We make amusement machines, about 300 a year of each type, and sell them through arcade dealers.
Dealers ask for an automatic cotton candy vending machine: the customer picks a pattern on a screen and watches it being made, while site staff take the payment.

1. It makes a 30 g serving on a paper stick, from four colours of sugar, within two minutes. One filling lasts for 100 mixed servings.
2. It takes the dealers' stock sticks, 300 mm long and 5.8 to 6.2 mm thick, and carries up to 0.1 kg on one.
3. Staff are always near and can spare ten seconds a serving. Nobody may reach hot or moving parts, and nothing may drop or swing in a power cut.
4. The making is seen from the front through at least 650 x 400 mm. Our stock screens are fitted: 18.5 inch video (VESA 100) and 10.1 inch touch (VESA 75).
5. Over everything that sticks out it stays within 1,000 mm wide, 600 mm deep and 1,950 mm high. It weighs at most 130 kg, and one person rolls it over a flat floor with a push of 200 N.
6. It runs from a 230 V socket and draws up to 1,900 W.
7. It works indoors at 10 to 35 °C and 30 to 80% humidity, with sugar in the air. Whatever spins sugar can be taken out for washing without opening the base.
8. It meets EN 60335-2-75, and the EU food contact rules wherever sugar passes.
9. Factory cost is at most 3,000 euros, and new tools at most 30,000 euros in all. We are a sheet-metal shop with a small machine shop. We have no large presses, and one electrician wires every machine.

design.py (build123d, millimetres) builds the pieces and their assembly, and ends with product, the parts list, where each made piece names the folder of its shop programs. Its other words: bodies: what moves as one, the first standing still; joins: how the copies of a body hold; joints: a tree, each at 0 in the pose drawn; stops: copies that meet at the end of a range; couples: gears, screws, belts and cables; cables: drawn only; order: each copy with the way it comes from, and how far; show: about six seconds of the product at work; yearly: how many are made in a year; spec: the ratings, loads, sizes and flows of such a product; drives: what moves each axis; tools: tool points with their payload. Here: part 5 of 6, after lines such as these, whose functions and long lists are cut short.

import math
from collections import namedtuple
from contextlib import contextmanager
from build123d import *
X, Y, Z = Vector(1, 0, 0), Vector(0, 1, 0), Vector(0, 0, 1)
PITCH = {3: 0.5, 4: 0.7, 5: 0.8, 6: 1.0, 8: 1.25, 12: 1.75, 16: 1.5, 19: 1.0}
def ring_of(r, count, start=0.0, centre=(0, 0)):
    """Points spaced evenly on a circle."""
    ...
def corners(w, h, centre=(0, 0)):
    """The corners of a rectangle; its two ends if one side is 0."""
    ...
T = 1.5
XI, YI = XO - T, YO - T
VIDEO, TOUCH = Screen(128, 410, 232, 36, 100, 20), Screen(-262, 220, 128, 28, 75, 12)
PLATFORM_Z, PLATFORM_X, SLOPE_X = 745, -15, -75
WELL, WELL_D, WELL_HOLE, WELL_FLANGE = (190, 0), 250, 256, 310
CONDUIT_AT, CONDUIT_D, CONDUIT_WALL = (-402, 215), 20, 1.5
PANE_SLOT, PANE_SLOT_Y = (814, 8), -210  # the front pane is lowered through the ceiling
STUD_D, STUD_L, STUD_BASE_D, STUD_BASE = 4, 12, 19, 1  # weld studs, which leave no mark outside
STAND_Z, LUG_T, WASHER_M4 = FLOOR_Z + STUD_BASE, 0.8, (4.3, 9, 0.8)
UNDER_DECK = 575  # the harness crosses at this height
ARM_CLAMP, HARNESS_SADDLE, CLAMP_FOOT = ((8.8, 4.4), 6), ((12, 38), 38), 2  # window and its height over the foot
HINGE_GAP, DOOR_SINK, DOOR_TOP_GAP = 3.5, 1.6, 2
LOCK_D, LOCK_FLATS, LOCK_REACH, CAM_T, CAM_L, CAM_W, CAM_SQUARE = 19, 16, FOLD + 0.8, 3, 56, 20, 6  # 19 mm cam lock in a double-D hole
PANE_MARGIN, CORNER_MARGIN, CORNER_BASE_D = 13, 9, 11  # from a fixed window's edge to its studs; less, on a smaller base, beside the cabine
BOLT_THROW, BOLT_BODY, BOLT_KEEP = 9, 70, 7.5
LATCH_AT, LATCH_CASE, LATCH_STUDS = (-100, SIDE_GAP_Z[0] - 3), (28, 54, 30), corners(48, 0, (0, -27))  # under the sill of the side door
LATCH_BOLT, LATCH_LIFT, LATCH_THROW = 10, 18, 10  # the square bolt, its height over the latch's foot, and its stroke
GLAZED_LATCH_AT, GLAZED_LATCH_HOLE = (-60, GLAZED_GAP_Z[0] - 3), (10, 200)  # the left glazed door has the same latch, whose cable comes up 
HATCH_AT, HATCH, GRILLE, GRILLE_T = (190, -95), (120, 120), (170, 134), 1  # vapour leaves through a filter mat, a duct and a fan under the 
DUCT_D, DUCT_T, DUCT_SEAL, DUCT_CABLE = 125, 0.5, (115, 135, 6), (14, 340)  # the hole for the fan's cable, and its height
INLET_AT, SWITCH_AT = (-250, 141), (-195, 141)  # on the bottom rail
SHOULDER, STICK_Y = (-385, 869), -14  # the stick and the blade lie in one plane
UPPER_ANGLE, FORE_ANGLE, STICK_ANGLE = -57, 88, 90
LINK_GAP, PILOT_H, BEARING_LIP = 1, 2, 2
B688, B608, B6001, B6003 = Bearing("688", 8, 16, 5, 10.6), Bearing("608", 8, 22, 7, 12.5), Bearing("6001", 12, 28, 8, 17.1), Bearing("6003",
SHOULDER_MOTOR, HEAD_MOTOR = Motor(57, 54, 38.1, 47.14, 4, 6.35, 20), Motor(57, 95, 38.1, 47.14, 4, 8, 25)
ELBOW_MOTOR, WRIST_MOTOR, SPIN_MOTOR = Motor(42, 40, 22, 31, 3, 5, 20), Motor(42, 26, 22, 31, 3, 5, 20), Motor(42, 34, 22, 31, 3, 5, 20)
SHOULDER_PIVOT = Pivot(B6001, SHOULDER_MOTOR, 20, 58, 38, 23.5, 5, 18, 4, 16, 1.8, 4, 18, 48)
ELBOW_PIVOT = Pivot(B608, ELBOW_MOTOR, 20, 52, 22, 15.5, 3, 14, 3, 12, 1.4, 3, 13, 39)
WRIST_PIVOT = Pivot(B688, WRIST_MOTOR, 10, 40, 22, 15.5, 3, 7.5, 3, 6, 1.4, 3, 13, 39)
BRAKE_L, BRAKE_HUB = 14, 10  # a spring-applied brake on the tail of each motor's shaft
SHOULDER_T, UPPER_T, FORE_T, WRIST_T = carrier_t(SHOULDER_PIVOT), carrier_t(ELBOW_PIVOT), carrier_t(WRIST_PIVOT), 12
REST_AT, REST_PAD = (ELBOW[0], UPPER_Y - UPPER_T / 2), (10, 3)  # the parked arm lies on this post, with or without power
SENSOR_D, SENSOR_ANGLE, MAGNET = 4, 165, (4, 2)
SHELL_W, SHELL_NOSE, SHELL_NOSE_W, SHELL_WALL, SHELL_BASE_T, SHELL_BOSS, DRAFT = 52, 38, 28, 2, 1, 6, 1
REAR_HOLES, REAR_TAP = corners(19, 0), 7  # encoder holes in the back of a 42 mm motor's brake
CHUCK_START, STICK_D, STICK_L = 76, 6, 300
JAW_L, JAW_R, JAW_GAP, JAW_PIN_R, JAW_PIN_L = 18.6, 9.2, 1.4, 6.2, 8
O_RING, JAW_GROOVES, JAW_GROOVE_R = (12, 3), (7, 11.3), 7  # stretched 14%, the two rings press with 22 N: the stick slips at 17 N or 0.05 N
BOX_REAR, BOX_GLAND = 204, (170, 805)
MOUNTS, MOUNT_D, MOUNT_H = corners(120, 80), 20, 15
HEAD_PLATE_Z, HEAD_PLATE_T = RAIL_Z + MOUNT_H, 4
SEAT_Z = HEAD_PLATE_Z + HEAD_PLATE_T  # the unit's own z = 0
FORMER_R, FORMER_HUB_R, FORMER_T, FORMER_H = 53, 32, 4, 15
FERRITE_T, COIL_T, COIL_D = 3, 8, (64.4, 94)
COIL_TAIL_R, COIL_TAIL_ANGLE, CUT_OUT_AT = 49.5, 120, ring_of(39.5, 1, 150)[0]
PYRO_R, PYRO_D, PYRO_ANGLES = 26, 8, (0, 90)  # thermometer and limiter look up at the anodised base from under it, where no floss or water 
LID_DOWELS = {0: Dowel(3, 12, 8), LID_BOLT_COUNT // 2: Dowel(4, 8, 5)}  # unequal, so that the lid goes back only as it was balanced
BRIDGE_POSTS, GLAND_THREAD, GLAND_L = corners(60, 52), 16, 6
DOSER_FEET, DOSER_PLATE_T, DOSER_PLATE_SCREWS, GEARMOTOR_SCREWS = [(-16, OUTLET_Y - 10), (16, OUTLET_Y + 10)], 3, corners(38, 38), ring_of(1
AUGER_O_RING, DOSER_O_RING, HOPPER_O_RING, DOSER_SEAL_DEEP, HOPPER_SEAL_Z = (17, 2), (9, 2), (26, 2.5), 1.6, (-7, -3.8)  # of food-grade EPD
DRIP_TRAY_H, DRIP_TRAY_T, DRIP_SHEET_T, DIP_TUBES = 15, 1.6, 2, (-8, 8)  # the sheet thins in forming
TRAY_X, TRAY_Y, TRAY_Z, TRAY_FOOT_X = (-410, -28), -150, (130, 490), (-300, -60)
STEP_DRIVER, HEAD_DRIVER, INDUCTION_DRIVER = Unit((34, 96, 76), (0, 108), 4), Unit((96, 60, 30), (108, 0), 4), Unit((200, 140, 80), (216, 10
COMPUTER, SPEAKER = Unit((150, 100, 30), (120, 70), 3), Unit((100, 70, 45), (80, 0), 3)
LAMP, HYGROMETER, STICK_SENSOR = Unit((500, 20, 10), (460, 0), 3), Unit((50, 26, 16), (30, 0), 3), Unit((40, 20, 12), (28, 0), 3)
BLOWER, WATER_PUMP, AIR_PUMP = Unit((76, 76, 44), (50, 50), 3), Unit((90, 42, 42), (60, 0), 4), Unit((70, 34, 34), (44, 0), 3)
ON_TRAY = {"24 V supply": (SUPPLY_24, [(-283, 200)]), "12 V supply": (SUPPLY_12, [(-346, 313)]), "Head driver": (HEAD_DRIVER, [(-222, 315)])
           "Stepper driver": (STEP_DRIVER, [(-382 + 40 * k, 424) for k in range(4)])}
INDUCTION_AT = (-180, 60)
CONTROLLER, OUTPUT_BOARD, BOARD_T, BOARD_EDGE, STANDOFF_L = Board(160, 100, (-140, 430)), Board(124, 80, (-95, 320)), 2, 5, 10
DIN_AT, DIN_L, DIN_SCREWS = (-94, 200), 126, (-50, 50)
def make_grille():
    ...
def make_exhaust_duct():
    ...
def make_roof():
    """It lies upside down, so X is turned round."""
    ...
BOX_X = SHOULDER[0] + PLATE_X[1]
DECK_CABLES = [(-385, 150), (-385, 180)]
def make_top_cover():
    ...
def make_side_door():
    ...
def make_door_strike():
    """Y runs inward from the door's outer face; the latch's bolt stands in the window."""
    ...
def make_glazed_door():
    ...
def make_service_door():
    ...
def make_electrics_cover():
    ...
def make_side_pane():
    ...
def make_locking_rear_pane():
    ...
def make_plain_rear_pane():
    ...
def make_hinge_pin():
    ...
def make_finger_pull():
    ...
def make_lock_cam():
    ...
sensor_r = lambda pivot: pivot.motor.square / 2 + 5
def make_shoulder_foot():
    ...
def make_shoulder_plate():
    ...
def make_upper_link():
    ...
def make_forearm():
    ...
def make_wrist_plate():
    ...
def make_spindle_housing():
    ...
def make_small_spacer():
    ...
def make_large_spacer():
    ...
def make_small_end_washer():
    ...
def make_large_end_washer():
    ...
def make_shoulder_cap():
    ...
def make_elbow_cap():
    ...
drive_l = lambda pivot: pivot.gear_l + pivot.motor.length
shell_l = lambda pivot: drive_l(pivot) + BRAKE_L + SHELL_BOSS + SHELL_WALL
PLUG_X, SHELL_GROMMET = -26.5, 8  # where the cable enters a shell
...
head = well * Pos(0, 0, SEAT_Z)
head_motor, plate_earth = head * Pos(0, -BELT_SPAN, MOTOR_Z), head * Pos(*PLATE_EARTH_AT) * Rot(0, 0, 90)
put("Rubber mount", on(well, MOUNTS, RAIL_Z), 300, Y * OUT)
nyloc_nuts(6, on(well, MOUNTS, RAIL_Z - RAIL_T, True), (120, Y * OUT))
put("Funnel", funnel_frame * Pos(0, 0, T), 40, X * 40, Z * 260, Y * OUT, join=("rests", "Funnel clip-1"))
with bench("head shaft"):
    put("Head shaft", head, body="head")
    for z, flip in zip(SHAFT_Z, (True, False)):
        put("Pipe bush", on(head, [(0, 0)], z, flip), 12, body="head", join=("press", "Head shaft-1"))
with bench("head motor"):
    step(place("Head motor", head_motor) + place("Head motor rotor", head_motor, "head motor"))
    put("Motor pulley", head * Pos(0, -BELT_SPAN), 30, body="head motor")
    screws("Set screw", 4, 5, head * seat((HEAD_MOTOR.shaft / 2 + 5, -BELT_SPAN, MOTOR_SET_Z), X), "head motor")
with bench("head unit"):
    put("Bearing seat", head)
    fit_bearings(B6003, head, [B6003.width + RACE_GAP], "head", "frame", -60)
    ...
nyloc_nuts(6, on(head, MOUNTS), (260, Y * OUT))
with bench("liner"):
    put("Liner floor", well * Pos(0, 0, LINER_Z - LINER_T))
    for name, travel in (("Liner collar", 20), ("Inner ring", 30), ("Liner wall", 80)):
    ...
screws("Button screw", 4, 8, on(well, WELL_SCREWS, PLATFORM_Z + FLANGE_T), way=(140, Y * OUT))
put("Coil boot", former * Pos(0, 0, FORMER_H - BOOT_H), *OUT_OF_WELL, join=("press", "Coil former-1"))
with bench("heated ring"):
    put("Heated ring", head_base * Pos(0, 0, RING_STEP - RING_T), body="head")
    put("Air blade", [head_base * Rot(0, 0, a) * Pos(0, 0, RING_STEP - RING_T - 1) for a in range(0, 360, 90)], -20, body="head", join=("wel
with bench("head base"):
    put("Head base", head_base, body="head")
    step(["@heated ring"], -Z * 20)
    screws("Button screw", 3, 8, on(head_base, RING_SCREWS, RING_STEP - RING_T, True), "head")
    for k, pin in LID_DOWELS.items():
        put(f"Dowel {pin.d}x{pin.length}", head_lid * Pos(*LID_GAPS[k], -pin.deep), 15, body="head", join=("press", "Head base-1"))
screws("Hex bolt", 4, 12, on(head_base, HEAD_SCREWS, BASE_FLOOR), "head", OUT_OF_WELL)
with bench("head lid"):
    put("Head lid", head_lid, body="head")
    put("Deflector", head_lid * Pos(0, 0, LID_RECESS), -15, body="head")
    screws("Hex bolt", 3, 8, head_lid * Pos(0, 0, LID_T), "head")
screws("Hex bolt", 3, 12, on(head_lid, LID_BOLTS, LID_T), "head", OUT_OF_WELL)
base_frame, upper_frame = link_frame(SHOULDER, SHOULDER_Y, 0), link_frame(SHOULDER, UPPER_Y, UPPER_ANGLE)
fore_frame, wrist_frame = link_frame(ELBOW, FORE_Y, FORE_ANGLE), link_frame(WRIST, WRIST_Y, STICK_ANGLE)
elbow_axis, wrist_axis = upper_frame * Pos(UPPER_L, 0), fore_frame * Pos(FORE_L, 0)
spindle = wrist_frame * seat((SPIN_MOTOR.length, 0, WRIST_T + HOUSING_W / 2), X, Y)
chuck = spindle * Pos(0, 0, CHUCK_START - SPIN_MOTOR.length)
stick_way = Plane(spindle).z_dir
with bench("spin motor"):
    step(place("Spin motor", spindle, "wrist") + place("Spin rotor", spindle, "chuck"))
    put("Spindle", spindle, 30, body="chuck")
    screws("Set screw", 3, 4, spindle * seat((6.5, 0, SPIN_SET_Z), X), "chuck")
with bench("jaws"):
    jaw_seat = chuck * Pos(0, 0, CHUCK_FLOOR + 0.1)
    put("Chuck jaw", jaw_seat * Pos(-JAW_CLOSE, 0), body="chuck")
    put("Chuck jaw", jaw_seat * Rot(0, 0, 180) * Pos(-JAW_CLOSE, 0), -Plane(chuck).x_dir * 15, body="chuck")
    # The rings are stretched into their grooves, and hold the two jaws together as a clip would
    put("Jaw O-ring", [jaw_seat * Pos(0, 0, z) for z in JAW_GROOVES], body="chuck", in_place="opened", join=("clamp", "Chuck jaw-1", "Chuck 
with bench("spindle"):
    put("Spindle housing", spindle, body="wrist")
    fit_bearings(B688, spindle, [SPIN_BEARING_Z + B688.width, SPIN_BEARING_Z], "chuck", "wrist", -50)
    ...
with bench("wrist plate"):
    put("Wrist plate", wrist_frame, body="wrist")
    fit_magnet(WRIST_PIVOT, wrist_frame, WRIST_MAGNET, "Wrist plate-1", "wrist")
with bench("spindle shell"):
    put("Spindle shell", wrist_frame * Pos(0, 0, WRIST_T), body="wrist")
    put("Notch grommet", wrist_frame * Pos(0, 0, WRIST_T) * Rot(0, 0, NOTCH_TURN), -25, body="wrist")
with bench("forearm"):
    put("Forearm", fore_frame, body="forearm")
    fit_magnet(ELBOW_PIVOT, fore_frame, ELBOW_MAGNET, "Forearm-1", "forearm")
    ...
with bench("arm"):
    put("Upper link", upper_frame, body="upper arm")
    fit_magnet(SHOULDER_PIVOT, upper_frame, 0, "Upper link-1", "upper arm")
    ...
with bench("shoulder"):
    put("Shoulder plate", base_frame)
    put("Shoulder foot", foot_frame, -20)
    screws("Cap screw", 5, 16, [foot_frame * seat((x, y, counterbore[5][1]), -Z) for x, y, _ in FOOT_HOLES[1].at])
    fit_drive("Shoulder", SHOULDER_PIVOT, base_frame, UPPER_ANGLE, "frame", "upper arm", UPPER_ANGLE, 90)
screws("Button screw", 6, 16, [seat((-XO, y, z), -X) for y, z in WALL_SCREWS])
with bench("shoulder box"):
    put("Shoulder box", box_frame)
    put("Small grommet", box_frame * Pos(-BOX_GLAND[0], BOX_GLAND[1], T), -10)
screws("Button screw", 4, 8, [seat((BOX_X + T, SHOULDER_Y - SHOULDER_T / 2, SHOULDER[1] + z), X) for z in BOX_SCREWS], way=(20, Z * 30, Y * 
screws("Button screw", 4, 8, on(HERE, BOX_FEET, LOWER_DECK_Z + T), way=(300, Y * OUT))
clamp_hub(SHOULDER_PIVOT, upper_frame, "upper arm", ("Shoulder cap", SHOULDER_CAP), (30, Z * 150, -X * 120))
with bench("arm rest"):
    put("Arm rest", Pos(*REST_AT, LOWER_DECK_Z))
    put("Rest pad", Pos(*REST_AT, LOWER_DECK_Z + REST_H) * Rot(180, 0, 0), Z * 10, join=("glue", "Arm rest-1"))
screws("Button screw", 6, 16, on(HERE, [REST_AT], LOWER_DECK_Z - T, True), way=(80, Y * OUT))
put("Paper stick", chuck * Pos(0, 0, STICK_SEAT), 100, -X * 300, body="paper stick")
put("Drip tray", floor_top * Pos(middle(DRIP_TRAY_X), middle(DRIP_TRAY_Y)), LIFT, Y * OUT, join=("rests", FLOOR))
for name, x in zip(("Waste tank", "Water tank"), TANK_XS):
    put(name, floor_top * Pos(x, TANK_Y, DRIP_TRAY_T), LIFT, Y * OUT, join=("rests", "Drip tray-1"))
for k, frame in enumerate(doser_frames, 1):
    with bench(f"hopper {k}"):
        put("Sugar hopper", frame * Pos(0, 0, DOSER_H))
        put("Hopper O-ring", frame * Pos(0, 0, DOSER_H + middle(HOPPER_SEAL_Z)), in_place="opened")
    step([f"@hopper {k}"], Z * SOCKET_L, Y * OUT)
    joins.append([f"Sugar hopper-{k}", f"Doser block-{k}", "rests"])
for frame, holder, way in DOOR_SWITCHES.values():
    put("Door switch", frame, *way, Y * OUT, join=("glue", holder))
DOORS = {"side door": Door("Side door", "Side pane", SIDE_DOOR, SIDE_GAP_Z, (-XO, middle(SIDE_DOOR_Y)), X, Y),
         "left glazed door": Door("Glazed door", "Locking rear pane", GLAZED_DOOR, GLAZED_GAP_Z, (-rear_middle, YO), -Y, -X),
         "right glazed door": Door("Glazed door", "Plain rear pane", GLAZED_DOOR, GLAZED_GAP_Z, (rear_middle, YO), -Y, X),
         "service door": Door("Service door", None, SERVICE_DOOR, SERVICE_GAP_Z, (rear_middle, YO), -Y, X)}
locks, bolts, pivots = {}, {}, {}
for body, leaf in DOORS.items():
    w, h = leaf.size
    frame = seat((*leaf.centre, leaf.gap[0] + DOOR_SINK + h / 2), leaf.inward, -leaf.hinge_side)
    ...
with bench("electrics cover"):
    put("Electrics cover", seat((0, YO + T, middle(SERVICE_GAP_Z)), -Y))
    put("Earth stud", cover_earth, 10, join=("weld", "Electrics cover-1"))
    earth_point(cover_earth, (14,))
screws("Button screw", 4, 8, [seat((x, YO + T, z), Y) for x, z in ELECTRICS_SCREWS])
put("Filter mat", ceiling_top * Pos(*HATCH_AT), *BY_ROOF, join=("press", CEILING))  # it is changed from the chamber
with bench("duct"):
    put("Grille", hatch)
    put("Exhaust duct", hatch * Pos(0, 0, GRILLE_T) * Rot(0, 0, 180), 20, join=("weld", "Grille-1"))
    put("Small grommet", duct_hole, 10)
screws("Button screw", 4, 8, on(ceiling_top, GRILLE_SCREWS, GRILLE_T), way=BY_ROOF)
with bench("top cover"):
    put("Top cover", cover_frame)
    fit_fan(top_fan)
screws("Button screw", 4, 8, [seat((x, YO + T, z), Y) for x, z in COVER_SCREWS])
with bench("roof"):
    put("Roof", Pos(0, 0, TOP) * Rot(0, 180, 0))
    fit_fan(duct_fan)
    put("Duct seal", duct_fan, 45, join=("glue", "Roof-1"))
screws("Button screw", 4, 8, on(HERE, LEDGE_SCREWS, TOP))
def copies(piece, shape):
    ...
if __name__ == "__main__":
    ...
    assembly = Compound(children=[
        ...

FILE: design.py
        *copies("Bearing seat", make_bearing_seat()),  # Bearing seat
        *copies("Bearing 6003 inner", make_inner_race(B6003)),  # Bearing 6003 inner
        *copies("Bearing 6003 outer", make_outer_race(B6003)),  # Bearing 6003 outer
        *copies("Outer spacer", make_outer_spacer()),  # Outer spacer
        *copies("Inner spacer", make_inner_spacer()),  # Inner spacer
        *copies("Head plate", make_head_plate()),  # Head plate
        *copies("Plate grommet", make_grommet(16, HEAD_PLATE_T, 0.8)),  # Plate grommet
        *copies("Button screw M4x12", make_button_screw(4, 12)),  # Button screw M4x12
        *copies("Coil former", make_coil_former()),  # Coil former
        *copies("Cap screw M4x20", make_cap_screw(4, 20)),  # Cap screw M4x20
        *copies("Ferrite ring", make_ring(*COIL_D, FERRITE_T)),  # Ferrite ring
        *copies("Induction coil", make_induction_coil()),  # Induction coil
        *copies("Thermal cut-out", make_pin(16, 10)),  # Thermal cut-out
        *copies("Mist nozzle", make_mist_nozzle()),  # Mist nozzle
        *copies("Mist tee", make_mist_tee()),  # Mist tee
        *copies("Head thermometer", make_pin(PYRO_D, FORMER_H)),  # Head thermometer
        *copies("Head limiter", make_pin(PYRO_D, FORMER_H)),  # Head limiter
        *copies("Coil boot", make_coil_boot()),  # Coil boot
        *copies("Head pulley", make_head_pulley()),  # Head pulley
        *copies("Post", make_post()),  # Post
        *copies("Belt guard", make_belt_guard()),  # Belt guard
        *copies("Belt", make_belt()),  # Belt
        *copies("Washer M4", make_ring(*WASHER_M4)),  # Washer M4
        *copies("Cap screw M4x40", make_cap_screw(4, 40)),  # Cap screw M4x40
        *copies("Liner floor", make_liner_floor()),  # Liner floor
        *copies("Liner collar", make_liner_collar()),  # Liner collar
        *copies("Inner ring", make_inner_ring()),  # Inner ring
        *copies("Liner wall", make_liner_wall()),  # Liner wall
        *copies("Liner flange", make_liner_flange()),  # Liner flange
        *copies("Spin motor", make_stator(SPIN_MOTOR, "back")),  # Spin motor
        *copies("Spin rotor", make_rotor(SPIN_MOTOR, SPIN_MOTOR.shaft_l)),  # Spin rotor
        *copies("Spindle", make_spindle()),  # Spindle
        *copies("Set screw M3x4", make_set_screw(3, 4)),  # Set screw M3x4
        *copies("Chuck jaw", make_chuck_jaw()),  # Chuck jaw
        *copies("Jaw O-ring", make_o_ring(*O_RING)),  # Jaw O-ring
        *copies("Spindle housing", make_spindle_housing()),  # Spindle housing
        *copies("Bearing 688 inner", make_inner_race(B688)),  # Bearing 688 inner
        *copies("Bearing 688 outer", make_outer_race(B688)),  # Bearing 688 outer
        *copies("Small spacer", make_small_spacer()),  # Small spacer
        *copies("Chuck", make_chuck()),  # Chuck
        *copies("Set screw M4x4", make_set_screw(4, 4)),  # Set screw M4x4
        *copies("Jaw pin", make_pin(2, JAW_PIN_L)),  # Jaw pin
        *copies("Chuck nose", make_chuck_nose()),  # Chuck nose
        *copies("Set screw M3x3", make_set_screw(3, 3)),  # Set screw M3x3
        *copies("Wrist plate", make_wrist_plate()),  # Wrist plate
        *copies("Home magnet", make_pin(*MAGNET)),  # Home magnet
        *copies("Forearm", make_forearm()),  # Forearm
        *copies("Shell base", make_shell_base()),  # Shell base
        *copies("Home sensor", make_home_sensor()),  # Home sensor
        *copies("Wrist gearbox", make_gearbox(WRIST_PIVOT)),  # Wrist gearbox
        *copies("Wrist motor", make_stator(WRIST_MOTOR, "side", braked=True)),  # Wrist motor
        *copies("Wrist brake", make_brake(WRIST_PIVOT)),  # Wrist brake
        *copies("Wrist rotor", make_rotor(WRIST_MOTOR, sun_l(WRIST_PIVOT), braked=True)),  # Wrist rotor
        *copies("Wrist shaft", make_output_shaft(WRIST_PIVOT)),  # Wrist shaft
        *copies("Cap screw M3x16", make_cap_screw(3, 16)),  # Cap screw M3x16
        *copies("Wrist key", make_key(WRIST_PIVOT)),  # Wrist key
        *copies("Wrist shell", make_wrist_shell()),  # Wrist shell
        *copies("Shell grommet", make_grommet(SHELL_GROMMET, SHELL_WALL, 1)),  # Shell grommet
        *copies("Button screw M3x12", make_button_screw(3, 12)),  # Button screw M3x12
        *copies("Small end washer", make_small_end_washer()),  # Small end washer
        *copies("Spindle shell", make_spindle_shell()),  # Spindle shell
        *copies("Notch grommet", make_notch_grommet()),  # Notch grommet
        *copies("Upper link", make_upper_link()),  # Upper link
        *copies("Bearing 608 inner", make_inner_race(B608)),  # Bearing 608 inner
        *copies("Bearing 608 outer", make_outer_race(B608)),  # Bearing 608 outer
        *copies("Elbow gearbox", make_gearbox(ELBOW_PIVOT)),  # Elbow gearbox
        *copies("Elbow motor", make_stator(ELBOW_MOTOR, "side", braked=True)),  # Elbow motor
        *copies("Elbow brake", make_brake(ELBOW_PIVOT)),  # Elbow brake
        *copies("Elbow rotor", make_rotor(ELBOW_MOTOR, sun_l(ELBOW_PIVOT), braked=True)),  # Elbow rotor
        *copies("Elbow shaft", make_output_shaft(ELBOW_PIVOT)),  # Elbow shaft
        *copies("Elbow key", make_key(ELBOW_PIVOT)),  # Elbow key
        *copies("Elbow shell", make_elbow_shell()),  # Elbow shell
        *copies("Cable clamp", make_cable_holder(*ARM_CLAMP, REAR_HOLES)),  # Cable clamp
        *copies("Button screw M3x14", make_button_screw(3, 14)),  # Button screw M3x14
        *copies("Elbow cap", make_elbow_cap()),  # Elbow cap
        *copies("Shoulder plate", make_shoulder_plate()),  # Shoulder plate
        *copies("Shoulder foot", make_shoulder_foot()),  # Shoulder foot
        *copies("Cap screw M5x16", make_cap_screw(5, 16)),  # Cap screw M5x16
        *copies("Bearing 6001 inner", make_inner_race(B6001)),  # Bearing 6001 inner
        *copies("Bearing 6001 outer", make_outer_race(B6001)),  # Bearing 6001 outer
        *copies("Shoulder gearbox", make_gearbox(SHOULDER_PIVOT)),  # Shoulder gearbox
        *copies("Shoulder motor", make_stator(SHOULDER_MOTOR, "side", braked=True)),  # Shoulder motor
        *copies("Shoulder brake", make_brake(SHOULDER_PIVOT)),  # Shoulder brake
        *copies("Shoulder rotor", make_rotor(SHOULDER_MOTOR, sun_l(SHOULDER_PIVOT), braked=True)),  # Shoulder rotor
        *copies("Shoulder shaft", make_output_shaft(SHOULDER_PIVOT)),  # Shoulder shaft
        *copies("Cap screw M5x25", make_cap_screw(5, 25)),  # Cap screw M5x25
        *copies("Large spacer", make_large_spacer()),  # Large spacer
        *copies("Shoulder key", make_key(SHOULDER_PIVOT)),  # Shoulder key
        *copies("Shoulder box", make_shoulder_box()),  # Shoulder box
        *copies("Large end washer", make_large_end_washer()),  # Large end washer
        *copies("Button screw M4x10", make_button_screw(4, 10)),  # Button screw M4x10
        *copies("Shoulder cap", make_shoulder_cap()),  # Shoulder cap
        *copies("Arm rest", make_arm_rest()),  # Arm rest
        *copies("Rest pad", make_rest_pad()),  # Rest pad
        *copies("Paper stick", make_pin(STICK_D, STICK_L)),  # Paper stick
        *copies("Drip tray", make_drip_tray()),  # Drip tray
        *copies("Waste tank", make_tank(())),  # Waste tank
        *copies("Water tank", make_tank(DIP_TUBES)),  # Water tank
        *copies("Sugar hopper", make_hopper()),  # Sugar hopper
        *copies("Hopper O-ring", make_o_ring(*HOPPER_O_RING)),  # Hopper O-ring
        *copies("Door switch", make_door_switch()),  # Door switch
        *copies("Side door", make_side_door()),  # Side door
        *copies("Door stud", make_pin(STUD_D, STUD_L)),  # Door stud
        *copies("Side pane", make_side_pane()),  # Side pane
        *copies("Door magnet", make_door_magnet()),  # Door magnet
        *copies("Lock body", make_lock_body()),  # Lock body
        *copies("Lock plug", make_lock_plug()),  # Lock plug
        *copies("Lock nut", make_nut(19)),  # Lock nut
        *copies("Finger pull", make_finger_pull()),  # Finger pull
        *copies("Hinge washer", make_ring(6.4, 12, DOOR_SINK)),  # Hinge washer
        *copies("Hinge pin", make_hinge_pin()),  # Hinge pin
        *copies("E-clip", make_e_clip()),  # E-clip
        *copies("Lock cam", make_lock_cam()),  # Lock cam
        *copies("Door strike", make_door_strike()),  # Door strike
        *copies("Glazed door", make_glazed_door()),  # Glazed door
        *copies("Locking rear pane", make_locking_rear_pane()),  # Locking rear pane
        *copies("Bolt case", make_bolt_case()),  # Bolt case
        *copies("Bolt slide", make_bolt_slide()),  # Bolt slide
        *copies("Plain rear pane", make_plain_rear_pane()),  # Plain rear pane
        *copies("Service door", make_service_door()),  # Service door
        *copies("Electrics cover", make_electrics_cover()),  # Electrics cover
        *copies("Filter mat", make_filter_mat()),  # Filter mat
        *copies("Grille", make_grille()),  # Grille
        *copies("Exhaust duct", make_exhaust_duct()),  # Exhaust duct
        *copies("Top cover", make_top_cover()),  # Top cover
        *copies("Roof", make_roof()),  # Roof
        *copies("Duct seal", make_ring(*DUCT_SEAL)),  # Duct seal
    ])

PINK, TEAL, YELLOW, STAINLESS, ALUMINIUM = "#eeb4df paint", "#1687a7 paint", "#d9ea3c plastic", "stainless steel", "aluminium"
DC01, SS304, SS303, AL6061, POM = "steel DC01", "stainless steel 304", "stainless steel 303", "aluminium 6061-T6", "acetal (POM)"


def made(material, finish, *names):
    return {name: {"folder": name.lower().replace(" ", "_"), "material": material, "finish": finish} for name in names}


def bought(what, finish, grams, material="steel", **words):
    return {"bought": what, "finish": finish, "grams": grams, "material": material, **words}


def thread(d, start, end, male=False, pitch=None):
    return {"male": male, "d": d, "pitch": pitch or PITCH[d], "from": start, "to": end}


def tapped(d, points, z, to):
    return [thread(d, (x, y, z), (x, y, to)) for x, y in points]


def cased(what, unit, finish, grams, material="aluminium"):
    return bought(what, finish, grams, material, threads=tapped(unit.screw, corners(*unit.holes), 0, 7))


def motor_threads(motor):
    return tapped(motor.screw, corners(motor.holes, motor.holes), 0, -tap_depth(motor))


def geared_stepper(name, pivot, what, grams):
    end = shaft_end(pivot)
    return {f"{name} motor": bought(what, "blackened steel", grams[0]),
            f"{name} brake": bought(what, "steel", grams[4], threads=tapped(3, REAR_HOLES * (pivot != SHOULDER_PIVOT), -BRAKE_L, REAR_TAP - BRAKE_L)),
            f"{name} rotor": bought(what, "steel", grams[1]),
            f"{name} gearbox": bought(what, "steel", grams[2], threads=tapped(pivot.bolt, ring_of(pivot.bolt_r, 4, 45), 0, -2.4 * pivot.bolt)),
            f"{name} shaft": bought(what, "steel", grams[3], threads=tapped(pivot.end_screw, [(0, 0)], end, end - 10)),
            f"{name} key": bought(f"parallel key {pivot.key}x{pivot.key}x{pivot.key_l}, sold with the gearbox", "steel", round(0.007 * pivot.key ** 2 * pivot.key_l, 1))}


CASTER, LOCK, BOLT = "swivel caster 75 mm with brake, M12 stem, 80 kg", "cam lock 19 x 16 with two flats, quarter turn", "weld-on slide bolt 6 mm with detent"
LATCH = "solenoid spring latch 12 V 0.35 A with manual release"
SPIN_STEPPER, HEAD_BLDC, GEARMOTOR = "NEMA 17 stepper motor 1.3 A 0.28 N m", "brushless motor 57 mm 24 V 150 W 3500 rpm with Hall sensors", "DC motor 36 mm 24 V 8 W with planetary gearbox, 60 rpm"
pieces = {
    **made(DC01, PINK, "Front skin", "Rear post", "Left lower panel", "Left upper panel", "Right panel", "Bottom rail", "Waist rail", "Header rail", "Top rail",
           "Floor pan", "Deck", "Ceiling", "Roof", "Roof ledge", "Fan bracket", "Door jamb", "Head rail", "Funnel clip", "Grip pocket", "Slot baffle", "Blanking plate", "Top cover",
           "Side door", "Door strike", "Glazed door", "Service door", "Electrics cover", "Long strip", "Short strip", "Wide strip", "Shoulder box", "Sill rail"),
    **made("mild steel S235", PINK, "Caster bar", "Doubler", "Conduit", "Hose conduit"),
    **made("galvanised steel DX51D", "zinc steel", "Video bracket", "Touch bracket", "Electrical tray"),
    **made(DC01, "white paint", "Light box"),
    **made(DC01, "black paint", "Blade hanger"),
    **made("aluminium 5052-H32", "#9cc0d8 paint", "Rating plate"),
    **made("aluminium 5052-H32", TEAL, "Shell base"),
    **made("acrylic", "clear", "Front pane", "Right pane", "Side pane", "Locking rear pane", "Plain rear pane"),
    **made("acrylic", "#ffffff plastic", "Diffuser"),
    **made(SS304, STAINLESS, "Splash plate", "Grille", "Exhaust duct", "Lock cam", "Small end washer", "Large end washer", "Head plate", "Air blade", "Sugar pipe", "Pipe bridge", "Feed rack", "Doser plate", "Belt guard"),
    **made("HIPS", "white plastic", "Drip tray"),
    **made(SS304, "#2a2226 paint", "Liner wall", "Liner floor", "Inner ring", "Liner collar"),
    **made("silicone", "dark grey plastic", "Coil boot"),
    **made("silicone", "white plastic", "Manifold gasket"),
    **made(SS304, PINK, "Liner flange"),
    **made("stainless steel 430", STAINLESS, "Heated ring"),
    **made(SS303, STAINLESS, "Hinge pin", "Finger pull", "Small spacer", "Large spacer", "Spindle", "Head shaft", "Inner spacer", "Outer spacer"),
    **made(AL6061, TEAL, "Shoulder foot", "Shoulder plate", "Upper link", "Forearm", "Wrist plate", "Spindle housing", "Chuck", "Chuck nose"),
    **made(AL6061, "#303030 paint", "Shaping blade"),
    **made(AL6061, ALUMINIUM, "Bearing seat", "Head base", "Head lid", "Deflector", "Post", "Arm rest"),
    **made("ABS", YELLOW, "Elbow shell", "Wrist shell", "Spindle shell"),
    **made("PA12", YELLOW, "Shoulder cap", "Elbow cap"),
    **made("PA12", "white plastic", "Chuck jaw"),
    **made(POM, "white plastic", "Doser block", "Auger", "Manifold", "Nozzle clamp"),
    **made("phenolic laminate", "brown plastic", "Coil former"),
    **made("FR4", "green plastic", "Controller board", "Output board"),
    **standard,
    **{f"Bearing {b.name} {ring}": {"bought": f"BEARING {b.name}"} for b in (B688, B608, B6001, B6003) for ring in ("inner", "outer")},
    "Clinch nut M4": {"bought": "CLINCH M4"},
    "Standoff": {"bought": f"STANDOFF M3x{STANDOFF_L}"},
    "Hinge washer": {"bought": "NYLON M6"},
    "E-clip": {"bought": "DIN6799 5"},
    "Washer M4": {"bought": "ISO7089 M4"},
    "Rest pad": {"bought": "FOOT {}x{}".format(*REST_PAD)},
    "Jaw pin": {"bought": f"ISO2338 2x{JAW_PIN_L}"},
    "Jaw O-ring": {"bought": "ORING {}x{}".format(*O_RING)},  # of NBR 70; it is a spring here, and is drawn at its free size
    **{f"{name} O-ring": {"bought": "ORING {}x{}".format(*ring), "material": "rubber EPDM"} for name, ring in (("Auger", AUGER_O_RING), ("Doser", DOSER_O_RING), ("Hopper", HOPPER_O_RING))},
    **{f"Dowel {pin.d}x{pin.length}": {"bought": f"ISO2338 {pin.d}x{pin.length}", "finish": STAINLESS} for pin in LID_DOWELS.values()},
    "Home magnet": {"bought": "MAGNET 4x2"},
    "Door stud": bought(f"weld stud ISO 13918 PT M4x{STUD_L}", PINK, 1.2, "mild steel S235", threads=[thread(4, (0, 0, 1), (0, 0, STUD_L), True)]),
    "Weld stud": bought(f"spot-weld stud M4x{STUD_L} on a {STUD_BASE_D} mm base", PINK, 3.4, "mild steel S235", threads=[thread(4, (0, 0, 0), (0, 0, STUD_L), True)]),
    "Corner stud": bought(f"spot-weld stud M4x{STUD_L} on a {CORNER_BASE_D} mm base", PINK, 1.9, "mild steel S235", threads=[thread(4, (0, 0, 0), (0, 0, STUD_L), True)]),
    "Earth stud": bought(f"spot-weld earth stud M4x{STUD_L}, left bare", "copper", 3.4, "mild steel S235", threads=[thread(4, (0, 0, 0), (0, 0, STUD_L), True)]),
    "Earth lug": bought("serrated earth ring lug M4", "brass", 1, "brass"),
    "Grommet": bought("cable grommet for a 20 mm hole", "black rubber", 3, "rubber"),
    "Small grommet": bought("cable grommet for a 14 mm hole", "black rubber", 2, "rubber"),
    "Plate grommet": bought("cable grommet for a 16 mm hole in 4 mm plate", "black rubber", 1.2, "rubber"),
    "Shell grommet": bought("cable grommet for an 8 mm hole in a 2 mm wall", "black rubber", 0.4, "rubber"),
    "Notch grommet": bought("slide-in cable grommet for a 6 mm notch", "black rubber", 0.6, "rubber"),
    "Front seal": bought("self-adhesive closed-cell glazing tape 3 x 1.5, 2.5 m", "white plastic", 2, "foam"),
    "Right seal": bought("self-adhesive closed-cell glazing tape 3 x 1.5, 1.6 m", "white plastic", 1.3, "foam"),
    "Duct seal": bought("self-adhesive foam seal for a 125 mm duct", "dark grey plastic", 3, "foam"),
    "Conduit bush": bought("push-on end bush for 20 mm conduit", "black rubber", 1, "rubber"),
    "Slot seal": bought(f"silicone T-profile for an {PANE_SLOT[1]} mm slot, {PANE_SLOT[0]} long", "white plastic", 48, "silicone"),
    "Filter mat": bought("washable foam filter mat 10 mm, for a {} x {} hatch".format(*HATCH), "light grey plastic", 4, "foam"),
    "Cable clamp": bought("screw-on saddle clamp for two 4 mm cables", "black plastic", 0.8, "PA6"),
    "Harness saddle": bought("self-adhesive wire saddle 38 x 12", "white plastic", 3, "PA6"),
    "Caster swivel": bought(CASTER, "blackened steel", 130, threads=[thread(12, (0, 0, 0), (0, 0, STEM_L), True)]),
    "Caster fork": bought(CASTER, "black paint", 260),
    "Caster wheel": bought(CASTER, "#14181c plastic", 170, "polyurethane"),
    "Lock body": bought(LOCK, "chrome", 25, "zinc", threads=[thread(19, (0, 0, 0), (0, 0, LOCK_L), True)]),
    "Lock plug": bought(LOCK, "chrome", 15, "zinc", threads=tapped(4, [(0, 0)], LOCK_REACH + CAM_T - 0.2, LOCK_REACH - 6)),

    "Lock nut": bought("lock nut M19x1", "zinc steel", 4, threads=tapped(19, [(0, 0)], 0, NUTS[19][1])),
    "Latch case": bought(LATCH, "zinc steel", 125),
    "Latch bolt": bought(LATCH, "chrome", 25),
    "Bolt case": bought(BOLT, PINK, 35, "mild steel S235"),
    "Bolt slide": bought(BOLT, "zinc steel", 18),
    "Video screen": bought("open-frame LCD monitor 18.5 inch 12 V 20 W, VESA 100", "#a5ebe2 plastic", 3200, threads=tapped(4, corners(VIDEO.vesa, VIDEO.vesa), VIDEO.deep, VIDEO.deep - 8)),
    "Touch screen": bought("open-frame touch monitor 10.1 inch 12 V 8 W, VESA 75", "#ecebf0 plastic", 1100, threads=tapped(4, corners(TOUCH.vesa, TOUCH.vesa), TOUCH.deep, TOUCH.deep - 8)),
    "Display computer": cased("Android display computer 12 V 10 W", COMPUTER, "black paint", 450),
    "Speaker": cased("boxed speaker 8 ohm 5 W", SPEAKER, "black plastic", 250, "ABS"),
    "Lamp": cased("LED light bar 12 V 6 W", LAMP, "white plastic", 120),
    "Hygrometer": cased("humidity and temperature sensor 5 V", HYGROMETER, "white plastic", 20, "ABS"),
    "Stick sensor": cased("laser distance sensor 5 V", STICK_SENSOR, "white plastic", 12, "ABS"),
    "Fan": bought("fan 80 mm 24 V 2 W", "black plastic", 85, "PBT-GF30"),
    "Mains inlet": bought("IEC C14 inlet with line filter 250 V 10 A", "black plastic", 60, "PA6"),
    "Stop button": bought("emergency stop button 22 mm, two NC contacts 24 V 6 A", "red plastic", 50, "PA6", threads=[thread(22, (0, 0, 0), (0, 0, -12), True, 1.5)]),
    "Mains switch": bought("rotary mains switch 22 mm, two-pole 250 V 10 A", "black plastic", 45, "PA6", threads=[thread(22, (0, 0, 0), (0, 0, -12), True, 1.5)]),
    "Panel nut": bought("panel nut M22x1.5", "black plastic", 3, "PA6", threads=[thread(22, (0, 0, 0), (0, 0, NUTS[22][1]), pitch=1.5)]),
    "Door switch": bought("bonded coded magnetic safety switch 24 V 0.1 A, two channels, closed within 10 mm of its magnet", "white plastic", 8, "ABS"),
    "Door magnet": bought("bonded coded magnet for a safety switch", "white plastic", 12, "ABS"),
    "DIN rail": bought(f"DIN rail 35 x 7.5 x {DIN_L}", "zinc steel", 42),
    "Breaker": bought("circuit breaker 230 V 10 A with 30 mA residual-current trip and DIN rail clip", "white plastic", 200, "PA6"),
    "Contactor": bought("contactor four-pole 25 A with mirror contact, coil 24 V with suppressor, DIN rail clip", "light grey plastic", 230, "PA6"),
    "Safety relay": bought("two-channel safety relay 24 V with gold signal contact and DIN rail clip", "yellow plastic", 160, "PA6"),
    "Terminal block": bought("terminal block 24 V 30 A with three fuses, earth terminal and DIN rail clip", "grey plastic", 80, "PA6"),
    "24 V supply": bought("power supply 230 V to 24 V 600 W with terminal cover", ALUMINIUM, 950, "aluminium"),
    "12 V supply": bought("power supply 230 V to 12 V 75 W with terminal cover", ALUMINIUM, 300, "aluminium"),
    "Stepper driver": bought("stepper driver 24 V 4.2 A", "black paint", 280, "aluminium"),
    "Head driver": bought("brushless motor driver 24 V 15 A, limited to 12.5 A, with electric braking", "black paint", 180, "aluminium"),
    "Induction driver": bought("induction heating driver 230 V 1200 W with thermostat", ALUMINIUM, 2600, "aluminium"),
    "Induction coil": bought("litz wire induction coil 94 mm 1200 W, class H", "copper", 190, "copper"),
    "Ferrite ring": bought("ferrite ring 94 x 60 x 3", "dark grey plastic", 58, "ferrite"),
    "Thermal cut-out": bought("thermal cut-out 230 V 10 A 130 C, manual reset", "black plastic", 5, "ceramic"),  # bonded, like coil and ferrite, with 250 C silicone
    "Head thermometer": bought("infrared temperature sensor 5 V, 8 mm, for 125 C ambient", STAINLESS, 5, SS304),
    "Head limiter": bought("infrared temperature limiter 24 V, 8 mm, opens at 220 C, manual reset", STAINLESS, 5, SS304),
    "Pipe bush": bought("food-grade PEEK flanged bush 8 x 10 x 8, for 250 C", "#c9b99a plastic", 0.4, "PEEK"),
    "Pipe gland": bought("tube gland M16x1.5, whose cap nut squeezes a silicone clamp ring on 8 mm tube", STAINLESS, 28, SS304, threads=[thread(GLAND_THREAD, (0, 0, 0), (0, 0, -GLAND_L), True)]),
    "Mist nozzle": bought("air atomising nozzle on a lance, M8", STAINLESS, 35, SS304, threads=[thread(8, (0, 0, 0), (0, 0, -NOZZLE_TAIL), True)]),
    "Mist tee": bought("mixing tee M8 with two push-in ports for 6 mm tube", STAINLESS, 22, SS304, threads=tapped(8, [(0, 0)], 0, NOZZLE_TAIL + 1)),
    "Blade nozzle": bought("mist nozzle M6", STAINLESS, 5, SS304, threads=[thread(6, (0, 0, 0), (0, 0, -12), True)]),
    "Hose fitting": bought("push-in fitting for 6 mm tube, M6", STAINLESS, 5, SS304, threads=[thread(6, (0, 0, 0), (0, 0, -12), True)]),
    "Head motor": bought(HEAD_BLDC, "black paint", 900, threads=motor_threads(HEAD_MOTOR)),
    "Head motor rotor": bought(HEAD_BLDC, "steel", 350),
    "Head pulley": bought("flanged belt pulley 32 mm, bore 17", ALUMINIUM, 35, "aluminium", threads=[thread(4, (HEAD_HUB_R, 0, HEAD_SET_Z), (B6003.bore / 2, 0, HEAD_SET_Z))]),
    "Motor pulley": bought("flanged belt pulley 32 mm, bore 8", ALUMINIUM, 32, "aluminium", threads=[thread(4, (MOTOR_HUB_R, 0, MOTOR_SET_Z), (HEAD_MOTOR.shaft / 2, 0, MOTOR_SET_Z))]),
    "Belt": bought("endless flat belt 9 x 260", "black rubber", 6, "rubber"),
    "Rubber mount": bought("anti-vibration mount 20 x 15, M6 studs", "black rubber", 18, threads=[thread(6, (0, 0, 0), (0, 0, -12), True), thread(6, (0, 0, MOUNT_H), (0, 0, MOUNT_H + 12), True)]),
    "Funnel": bought("stainless funnel 50 mm", STAINLESS, 15, SS304),
    "Doser gearmotor": bought(GEARMOTOR, "steel", 290, threads=tapped(3, GEARMOTOR_SCREWS, 0, -7)),
    "Doser motor shaft": bought(GEARMOTOR, "steel", 5),
    "Sugar hopper": bought("food hopper 1.5 l with clip-on sealed lid, handle, slide gate and 30 mm spigot", "#f4f0e8 plastic", 120, "PP"),
    **{f"{name} barb": bought(f"hose barb {d} mm, M12", STAINLESS, 16, SS304, threads=[thread(12, (0, 0, 0), (0, 0, -12), True)]) for name, d in (("Inlet", 10), ("Outlet", 8))},
    "Blower": cased("high-pressure blower 24 V 30 W", BLOWER, "black plastic", 260, "PBT-GF30"),
    "Water pump": cased("diaphragm water pump 24 V 8 W with 3 bar bypass, check valve and push-in ports", WATER_PUMP, "black plastic", 240, "PP"),
    "Air pump": cased("diaphragm air pump 24 V 5 W with check valve and push-in ports", AIR_PUMP, "grey plastic", 130, "PP"),
    "Water tank": bought("food-grade canister 4 l with two dip tubes and push-in ports", "#dcecf4 plastic", 230, "HDPE"),
    "Waste tank": bought("waste canister 4 l with hose spout", "light grey plastic", 230, "HDPE"),
    # The three motors hold 1.2, 0.42 and 0.2 N m ahead of their gearboxes; without power their brakes hold 12, 6.4 and 3.2 N m at the joints.
    **geared_stepper("Shoulder", SHOULDER_PIVOT, "NEMA 23 stepper motor 2.8 A with 24 V power-off brake 0.6 N m and planetary gearbox 20:1, output 18 N m", (520, 180, 720, 130, 120)),
    **geared_stepper("Elbow", ELBOW_PIVOT, "NEMA 17 stepper motor 1.7 A with 24 V power-off brake 0.32 N m and planetary gearbox 20:1, output 7 N m", (210, 70, 290, 55, 80)),
    **geared_stepper("Wrist", WRIST_PIVOT, "NEMA 17 stepper motor 1 A with 24 V power-off brake 0.32 N m and planetary gearbox 10:1, output 1.8 N m", (130, 35, 210, 50, 80)),
    "Spin motor": bought(SPIN_STEPPER, "blackened steel", 170, threads=motor_threads(SPIN_MOTOR)),
    "Spin rotor": bought(SPIN_STEPPER, "steel", 55),
    "Home sensor": bought("Hall sensor 4 mm 5 V", "black plastic", 0.5, "PBT-GF30"),
    "Paper stick": bought(f"paper stick {STICK_D} x {STICK_L}", "white plastic", 6, "card", prop=True),
}

# ---------------------------------------------------------------- motion
def hinge(name, parent, child, at, axis, span=None, **words):
    return {"name": name, "type": "hinge", "on": parent, "moves": child, "at": at, "axis": axis, **({"range": span} if span else {}), **words}


axis_of = lambda frame: (frame.position, Plane(frame).z_dir)
# The controller keeps arm and stick off deck, walls and blade: the elbow straightens only with the upper link raised.
ARM = [("shoulder", "frame", "upper arm", base_frame, [0, 117], SHOULDER_PIVOT, (10, 18, 60)),
       ("elbow", "upper arm", "forearm", elbow_axis, [-150, 0], ELBOW_PIVOT, (4, 7, 90)),
       ("wrist", "forearm", "wrist", wrist_axis, [-135, 45], WRIST_PIVOT, (1.3, 1.8, 120))]
joints, couples, drives, stops = [], [], [], [{"joint": "shoulder", "at": 0, "between": ["Upper link-1", "Rest pad-1"]}]
for name, parent, child, frame, span, pivot, (rated, peak, speed) in ARM:
    title = name.capitalize()
    first = {"after": {"shoulder": -UPPER_ANGLE}} if name == "elbow" else {}
    joints += [hinge(name, parent, child, *axis_of(frame), span, **first), hinge(f"{name} rotor", parent, f"{name} rotor", *axis_of(frame))]
    couples.append({"follows": f"{name} rotor", "drive": name, "ratio": pivot.ratio, "between": [f"{title} rotor-1", f"{title} shaft-1"], "unit": True})
    drives.append({"joint": name, "by": [f"{title} motor-1", f"{title} rotor-1"], "rated": rated, "peak": peak, "speed": speed, "brake": True})
joints += [hinge("spin", "wrist", "chuck", *axis_of(spindle)), hinge("head", "frame", "head", *axis_of(head)), hinge("head motor", "frame", "head motor", *axis_of(head_motor))]
joints.append({"name": "stick", "type": "slide", "on": "chuck", "moves": "paper stick", "at": chuck.position, "axis": stick_way, "range": [0, 60], "comes_out": True,
               "holds_by": ["Chuck jaw-1", "Paper stick-1"]})  # the O-rings press the jaws on it
couples.append({"follows": "head motor", "drive": "head", "between": ["Motor pulley-1", "Head pulley-1"], "belt": "Belt-1"})
drives += [{"joint": "spin", "by": ["Spin motor-1", "Spin rotor-1"], "rated": 0.2, "peak": 0.28, "speed": 2400},
           {"joint": "head", "by": ["Head motor-1", "Head motor rotor-1"], "rated": 0.4, "peak": 0.8, "speed": 21000}]
for k, frame in enumerate(auger_frames, 1):
    joints.append(hinge(f"doser {k}", "frame", f"auger {k}", frame.position, -Plane(frame).z_dir))  # turned this way, the right-hand flight pushes toward the outlet
    drives.append({"joint": f"doser {k}", "by": [f"Doser gearmotor-{k}", f"Doser motor shaft-{k}"], "rated": 0.6, "peak": 1.5, "speed": 360})
for k, (frame, wheel) in enumerate(zip(caster_frames, wheel_frames), 1):
    joints += [hinge(f"caster {k}", "frame", f"caster {k}", *axis_of(frame)), hinge(f"wheel {k}", f"caster {k}", f"wheel {k}", *axis_of(wheel))]
# The latch catches the side door whenever it is pushed shut, and lets go only when the head stands and the arm is parked. The key lock is for the night.
# That of the left glazed door lets go only when the head stands and reads under 45 C. After a stop or a power cut both stay shut for longer than the head's coast.
for k, (body, frame) in enumerate(latches.items(), 1):
    joints.append({"name": f"{body} latch", "type": "slide", "on": "frame", "moves": f"{body} latch", "at": frame.position, "axis": -Z, "range": [0, LATCH_THROW]})
    drives.append({"joint": f"{body} latch", "by": [f"Latch case-{k}", f"Latch bolt-{k}"], "rated": 5, "peak": 8, "speed": 200})
for body, leaf in DOORS.items():
    left = body.replace("right", "left")
    first = {f"{left} lock": 90, **({f"{left} latch": LATCH_THROW} if left in latches else {}), **({left: 90} if body in bolts else {})}
    swing, post = 102.5 if body == "side door" else 105.7, "Rear post-1" if leaf.hinge_side == X else "Rear post-2"
    joints.append(hinge(body, "frame", body, pivots[body], leaf.inward.cross(leaf.hinge_side) * -1, [0, swing], after=first, holds_by="hand"))
    stops.append({"joint": body, "at": swing, "between": [bodies[body][0], post]})
for k, (body, frame) in enumerate(locks.items(), 1):
    joints.append(hinge(f"{body} lock", body, f"{body} lock", *axis_of(frame), [0, 90], holds_by=[f"Lock body-{k}", f"Lock plug-{k}"]))
for k, (body, frame) in enumerate(bolts.items(), 1):
    joints.append({"name": f"{body} bolt", "type": "slide", "on": body, "moves": f"{body} bolt", "at": frame.position, "axis": -Z, "range": [0, BOLT_THROW],
                   "holds_by": [f"Bolt case-{k}", f"Bolt slide-{k}"]})

cables = []


def run(body, d, start, *onward):
    """A cable's points on one body: straight legs, with a bend of four diameters at each corner where there is room. None keeps a coordinate."""
    points = [Vector(start)]
    for corner in onward:
        points.append(Vector(*[old if new is None else new for old, new in zip(points[-1], corner)]))
    legs = [b - a for a, b in zip(points, points[1:])]
    through = [(points[0], legs[0])]
    for k, (corner, u, v) in enumerate(zip(points[1:], legs, legs[1:])):
        room = min(u.length / (2 if k else 1.05), v.length / (2 if k + 2 < len(legs) else 1.05))
        back = min(4 * d * max(math.tan(math.radians(u.get_angle(v)) / 2), 0.5), 0.98 * room)
        through += [(corner - u.normalized() * back, u), (corner + v.normalized() * back, v)]
    return [[body, point, way.normalized()] for point, way in through + [(points[-1], legs[-1])]]


def cable(d, finish, *points, loops=()):
    """A cable or hose on the frame. loops: (body, its frame, points) for each link that it then runs along; it hangs free between them."""
    through = run("frame", d, *points)
    for body, frame, local in loops:
        through += run(body, d, *[at(frame, *p) for p in local])
    cables.append({"d": d, "finish": finish, "through": through})


def link(d, finish, a, b, y):
    """Between two terminals on the tray, bowed out to a plane in front of the units."""
    cable(d, finish, a, (_, y, _), (b.X, y, b.Z), b)


def terminal(name, k, copy=0):
    """The k-th terminal of a unit on the tray, from below."""
    (w, h, deep), (x, z) = ON_TRAY[name][0].size, ON_TRAY[name][1][copy]
    return Vector(x + w / 2 - 7, TRAY_Y + deep - 4, z + 9.5 * (k - (h // 12 - 1) / 2))


def pole(name, dx, side):
    """A terminal of a module on the DIN rail; side 1 is above."""
    x, _, high = DIN_MODULES[name]
    return Vector(DIN_AT[0] + x + dx, TRAY_Y + high - 20, DIN_AT[1] + 32 * side)


def riser(k, top):
    """The corners of the k-th of the seven cables in the conduit, from under the deck to a height in the top bay."""
    x, y = ring_of(5.6, 7, 0, CONDUIT_AT)[k]
    return [(x, 40, UNDER_DECK), (x, y, _), (_, _, top), (_, 185, _)]


at = lambda frame, x, y, z: (frame * Pos(x, y, z)).position
socket = lambda board, x, z: Vector(board.at[0] + x, TRAY_Y + STANDOFF_L - T + BOARD_T, board.at[1] + z)
output = lambda k: socket(OUTPUT_BOARD, -44 + 11 * k, 34)
driver = lambda k, pin: terminal("Stepper driver", pin, k)
_, OVER_HOPPERS, POWER_Y, SIGNAL_Y = None, 583, -48, -60
MAINS, EARTH, RED, BLACK, GREY, HOSE = "#5a3a22 plastic", "#9acd32 plastic", "red plastic", "black rubber", "grey plastic", "#e8eef0 plastic"

# Supply rails
#   230 V 8.3 A: C14 inlet with filter, two-pole switch, 10 A breaker with 30 mA trip; then both supplies and, through two poles of the contactor, the induction driver (5.3 A).
#   24 V 25 A, 600 W supply, 21.2 A with all at its peak; the terminal block has three fuses:
#     15 A, through the contactor's third pole, for the head driver (7.6 A rated, 12.5 A peak);
#     10 A, through its fourth pole, for the stepper drivers (4 A) and the output board (4.2 A, with a 5 A fuse of its own);
#     1 A for three fans, safety relay, limiter and contactor coil (0.5 A).
#   12 V 6.2 A, 75 W supply: controller with one door latch at a time (0.7 A; it makes 5 V for the sensors), display computer, both screens and four lamps (5.2 A).
# Motors
#   Shoulder (2.8 A), elbow (1.7 A), wrist (1 A) and spin (1.3 A): stepper drivers 1 to 4, controller J2 to J5; a 4 mm cable each.
#   The three brakes (0.6 A together): output board J11, then two cores of each motor's cable.
#   Head motor with its Hall sensors: head driver, controller J6 (JST XH, the only six-way plug); a 6 mm cable. It turns anticlockwise seen from above, and is braked electrically after each serving.
#   Dosers 1 to 4: output board J3 to J6. Mist water pump J7, air pump J8, blade water pump J9, blower J10. A 4 mm pair each. Door latches: side door controller J15, left glazed door J16.
# Heater: the coil hangs on the induction driver (controller J7), whose supply passes through the thermal cut-out that guards the coil.
#   The head is guarded by the limiter, which reads it apart from thermometer and controller.
# Sensors: the three home sensors share their motors' cables, and go on from the drivers to J13; head thermometer J12; hygrometer and stick sensor J14. No stick, no serving.
# Stop circuit: the safety relay watches two channels through stop button, four door switches and limiter, checks the contactor's mirror contact, and feeds its coil.
#   When a channel opens, the contactor cuts heater, head, steppers and output board, and the brakes close. The relay's signal contact (controller J9) shuts the buffer of the step pulses.
#   The controller keeps its counts, also over a power cut, takes the braked arm back to its rest from there, and checks them at the home sensors after each serving.
# Earth: the inlet's goes to the floor stud, then to terminal block, tray, supplies and induction driver. Head plate, service door and electrics cover have a strap each.
#   The chamber's doors, the roof and the top cover have only 24 V and 12 V near them, and no strap; the leads to roof and top cover have plugs.
lug = lambda frame: at(frame, 14, 0, 2)
inlet_back, induction_face = at(inlet_frame, 0, 0, -45), INDUCTION_AT[1] - INDUCTION_DRIVER.size[1] / 2
breaker_in, contactor_out, earth_terminal = pole("Breaker", 0, -1), pole("Contactor", -12, -1), pole("Terminal block", 7, -1)
cable(6, MAINS, inlet_back, (_, 155, _), (SWITCH_AT[0] - 5, _, _), at(switch_frame, -5, 0, -38))
cable(6, MAINS, at(switch_frame, 5, 0, -38), (_, 145, _), (-350, _, 155), (_, POWER_Y, _), (breaker_in.X - 40, _, _), (breaker_in.X, _, breaker_in.Z), breaker_in)
cable(3, EARTH, inlet_back - Z * 6, (_, 170, _), lug(main_earth) + Vector(18, 0, 2), lug(main_earth))
cable(3, EARTH, lug(main_earth) + Vector(-3, 0, 2), (_, _, 125), (-310, 120, _), (_, SIGNAL_Y, _), (earth_terminal.X, _, _), (_, _, earth_terminal.Z), earth_terminal)
cable(3, EARTH, earth_terminal + Z * 5, (_, -60, _), (-100, -35, 160), (_, induction_face, _))
link(3, EARTH, pole("Terminal block", -7, -1), terminal("24 V supply", 6), SIGNAL_Y)
cable(3, EARTH, lug(floor_earth), at(floor_earth, 30, 0, 3), (_, _, 190), at(cover_earth, 30, 0, 2) - Y * 22, at(cover_earth, 28, 0, 3), lug(cover_earth))
cable(3, EARTH, lug(plate_earth), at(plate_earth, 22, 0, 2), at(rail_earth, 24, 0, 3), lug(rail_earth))
cable(3, EARTH, lug(wall_earth), at(wall_earth, 30, 0, 3), (400, _, 290), loops=[("service door", door_earth, [(36, 0, 22), (28, 0, 3), (14, 0, 2)])])  # across the hinge
link(6, MAINS, pole("Breaker", 8, 1), terminal("24 V supply", 7), POWER_Y)
link(5, MAINS, terminal("24 V supply", 8), terminal("12 V supply", 0), -95)
link(4, MAINS, pole("Breaker", -8, 1), pole("Contactor", -12, 1), SIGNAL_Y)
cable(6, MAINS, contactor_out, (_, -70, _), (_, -45, 140), (_, induction_face, _))
link(6, RED, terminal("24 V supply", 0), pole("Terminal block", 0, -1), POWER_Y + 8)
for fuse, dx, y in ((-7, 4, SIGNAL_Y), (0, 12, POWER_Y)):
    link(4, RED, pole("Terminal block", fuse, 1), pole("Contactor", dx, 1), y)
link(5, BLACK, pole("Contactor", 4, -1), terminal("Head driver", 0), POWER_Y)
link(5, BLACK, pole("Contactor", 12, -1), driver(3, 0), POWER_Y - 6)
link(5, BLACK, pole("Contactor", 12, -1) + Z * 5, socket(OUTPUT_BOARD, -56.5, -16), SIGNAL_Y)
link(2.5, RED, pole("Terminal block", 7, 1) - Z * 5, pole("Safety relay", 7, 1), SIGNAL_Y - 4)
link(2.5, GREY, pole("Safety relay", -7, -1), pole("Contactor", -4, -1), SIGNAL_Y - 6)
link(4, BLACK, terminal("12 V supply", 7), socket(CONTROLLER, -74, -26), SIGNAL_Y)
link(3, GREY, socket(CONTROLLER, -26, -44), socket(OUTPUT_BOARD, 35, -34), -115)
link(3, GREY, socket(CONTROLLER, -32, 44), terminal("Head driver", 4), -95)
link(3, GREY, socket(CONTROLLER, -74, 29), pole("Safety relay", 0, 1), SIGNAL_Y - 4)
cable(3, GREY, socket(CONTROLLER, -51, 44), (_, -30, _), (_, _, 160), (_, induction_face, _))
for k in range(4):
    link(3, GREY, socket(CONTROLLER, -8 + 20 * k, 44), driver(k, 7), SIGNAL_Y + 4 * k)
for k in range(3):
    link(4, BLACK, driver(k + 1, k % 2), driver(k, (k + 1) % 2), SIGNAL_Y)
    link(2, GREY, driver(k, 6), socket(CONTROLLER, 52.5 - 2.5 * k, -44), SIGNAL_Y - 2 * k)
    link(2, RED, driver(k, 5), driver(k + 1, 5) if k < 2 else output(8), SIGNAL_Y + 6)

# Arm: the cables hang in free loops from the shoulder box; two go on through the clamp behind the elbow, and leave it on that axis, so that no loop is stretched.
shoulder_plug = at(base_frame, 0, -SHOULDER_MOTOR.square / 2 - 11, 9 - drive_l(SHOULDER_PIVOT))
cable(4, BLACK, driver(0, 4), (_, -20, _), (DECK_CABLES[1][0], _, UNDER_DECK - 3), (_, DECK_CABLES[1][1], _), (_, _, 700), (_, shoulder_plug.Y, 780), shoulder_plug)
behind_elbow, in_clamp = -shell_l(ELBOW_PIVOT) - 22, -shell_l(ELBOW_PIVOT) - ARM_CLAMP[1]
behind_wrist = in_clamp - UPPER_T - LINK_GAP
over_elbow = lambda dx: ("upper arm", elbow_axis, [(-80, -14, in_clamp), (-40, -40 - dx, in_clamp), (dx, -40 - dx, in_clamp), (dx, 4, in_clamp)])
into_shell = lambda pivot, z, x: [(x, 0, z), (PLUG_X, 0, z), (PLUG_X, 0, 4 - drive_l(pivot))]
into_bullet = lambda r, z=WRIST_T + NOTCH_Z: (*ring_of(r, 1, 90 + NOTCH_TURN)[0], z)
ARM_LOOPS = [[("upper arm", elbow_axis, into_shell(ELBOW_PIVOT, behind_elbow, -70))],
             [over_elbow(-2.2), ("forearm", wrist_axis, into_shell(WRIST_PIVOT, behind_wrist, -45))],
             [over_elbow(2.2), ("forearm", wrist_axis, [(-45, -4, behind_wrist - 5), (-22, -4, behind_wrist - 5), (0, 0, behind_wrist + 20)]),
              ("wrist", wrist_frame, [(40, 42, -75), (40, 42, -15), (25, 52, WRIST_T + NOTCH_Z), into_bullet(52), into_bullet(8)])]]
for k, (loops, (dx, dy)) in enumerate(zip(ARM_LOOPS, ring_of(2.6, 3)), 1):
    x, y = DECK_CABLES[0]
    cable(4, BLACK, driver(k, 4), (_, -20, _), (_, _, UNDER_DECK - 40), (x + dx, 40, UNDER_DECK), (_, y + dy, _), (_, _, 700), (_, BOX_GLAND[0] + dy, BOX_GLAND[1] - 30), (_, _, BOX_GLAND[1] + dx),
          (BOX_X + 20 - dx, _, _), (_, _, SHOULDER[1] - dx), (BOX_X + 36, _, _), loops=loops)

for body, axis, pivot, carrier in (("upper arm", elbow_axis, ELBOW_PIVOT, UPPER_T), ("forearm", wrist_axis, WRIST_PIVOT, FORE_T)):
    x, y = ring_of(sensor_r(pivot), 1, SENSOR_ANGLE)[0]
    cables.append({"d": 2, "finish": GREY, "through": run(body, 2, at(axis, x, y, 14 - drive_l(pivot)), at(axis, x, y, carrier - 20))})
    brake_lead = [at(axis, x, 5, z - drive_l(pivot)) for x, z in ((PLUG_X + 1, 4), (PLUG_X + 1, -BRAKE_L / 2), (1 - pivot.brake / 2, -BRAKE_L / 2))]
    cables.append({"d": 2, "finish": RED, "through": run(body, 2, *brake_lead)})
home = at(base_frame, *ring_of(sensor_r(SHOULDER_PIVOT), 1, UPPER_ANGLE)[0], SHOULDER_T - 20)
cable(2, GREY, home, (_, home.Y + 20, _), (_, home.Y + 40, shoulder_plug.Z + 4), (shoulder_plug.X, shoulder_plug.Y - 25, _), (_, shoulder_plug.Y - 5, _))
cable(2, RED, shoulder_plug + Vector(5, 5, 4), (_, shoulder_plug.Y + 9 + BRAKE_L / 2, _), (_, _, SHOULDER[1] - SHOULDER_PIVOT.brake / 2 + 1))
for side, finish in ((-1, RED), (1, BLACK)):
    latch_lead, apart = at(latch_frame, 0, -LATCH_CASE[1], 8) + Y * side, 1.2 * side
    cable(2, finish, socket(CONTROLLER, -57 + apart, -44), (_, -12, _), (_, _, UNDER_DECK - 10), (DECK_CABLES[1][0] - 4, 40, _), (_, DECK_CABLES[1][1] + apart, _), (_, _, 660), (2 - XI, 120, 700 + apart),
          (_, 30, 780 + apart), (_, latch_lead.Y, _), (latch_lead.X, _, latch_lead.Z - 25), latch_lead)
latch_lead = at(glazed_latch, 0, -LATCH_CASE[1], 8)
cable(4, BLACK, socket(CONTROLLER, -44, -44), (_, -40, _), (_, _, UNDER_DECK + 29), (GLAZED_LATCH_HOLE[0], _, _), (_, GLAZED_LATCH_HOLE[1], _), (_, _, PLATFORM_Z + 17),
      (latch_lead.X, latch_lead.Y, _), latch_lead)

# Head, sugar feed and pumps
def into_head(d, finish, hole, dx, lead_in, *inside):
    """A lead that rises through a grommet of the head plate, and goes on under the coil's boot."""
    cable(d, finish, *lead_in, (WELL[0] + hole[0] + dx, hole[1] + 30, _), (_, hole[1], _), (_, _, SEAT_Z + 10), *[at(head, *p) for p in inside])


coil_tail = ring_of(COIL_TAIL_R, 1, COIL_TAIL_ANGLE)[0]
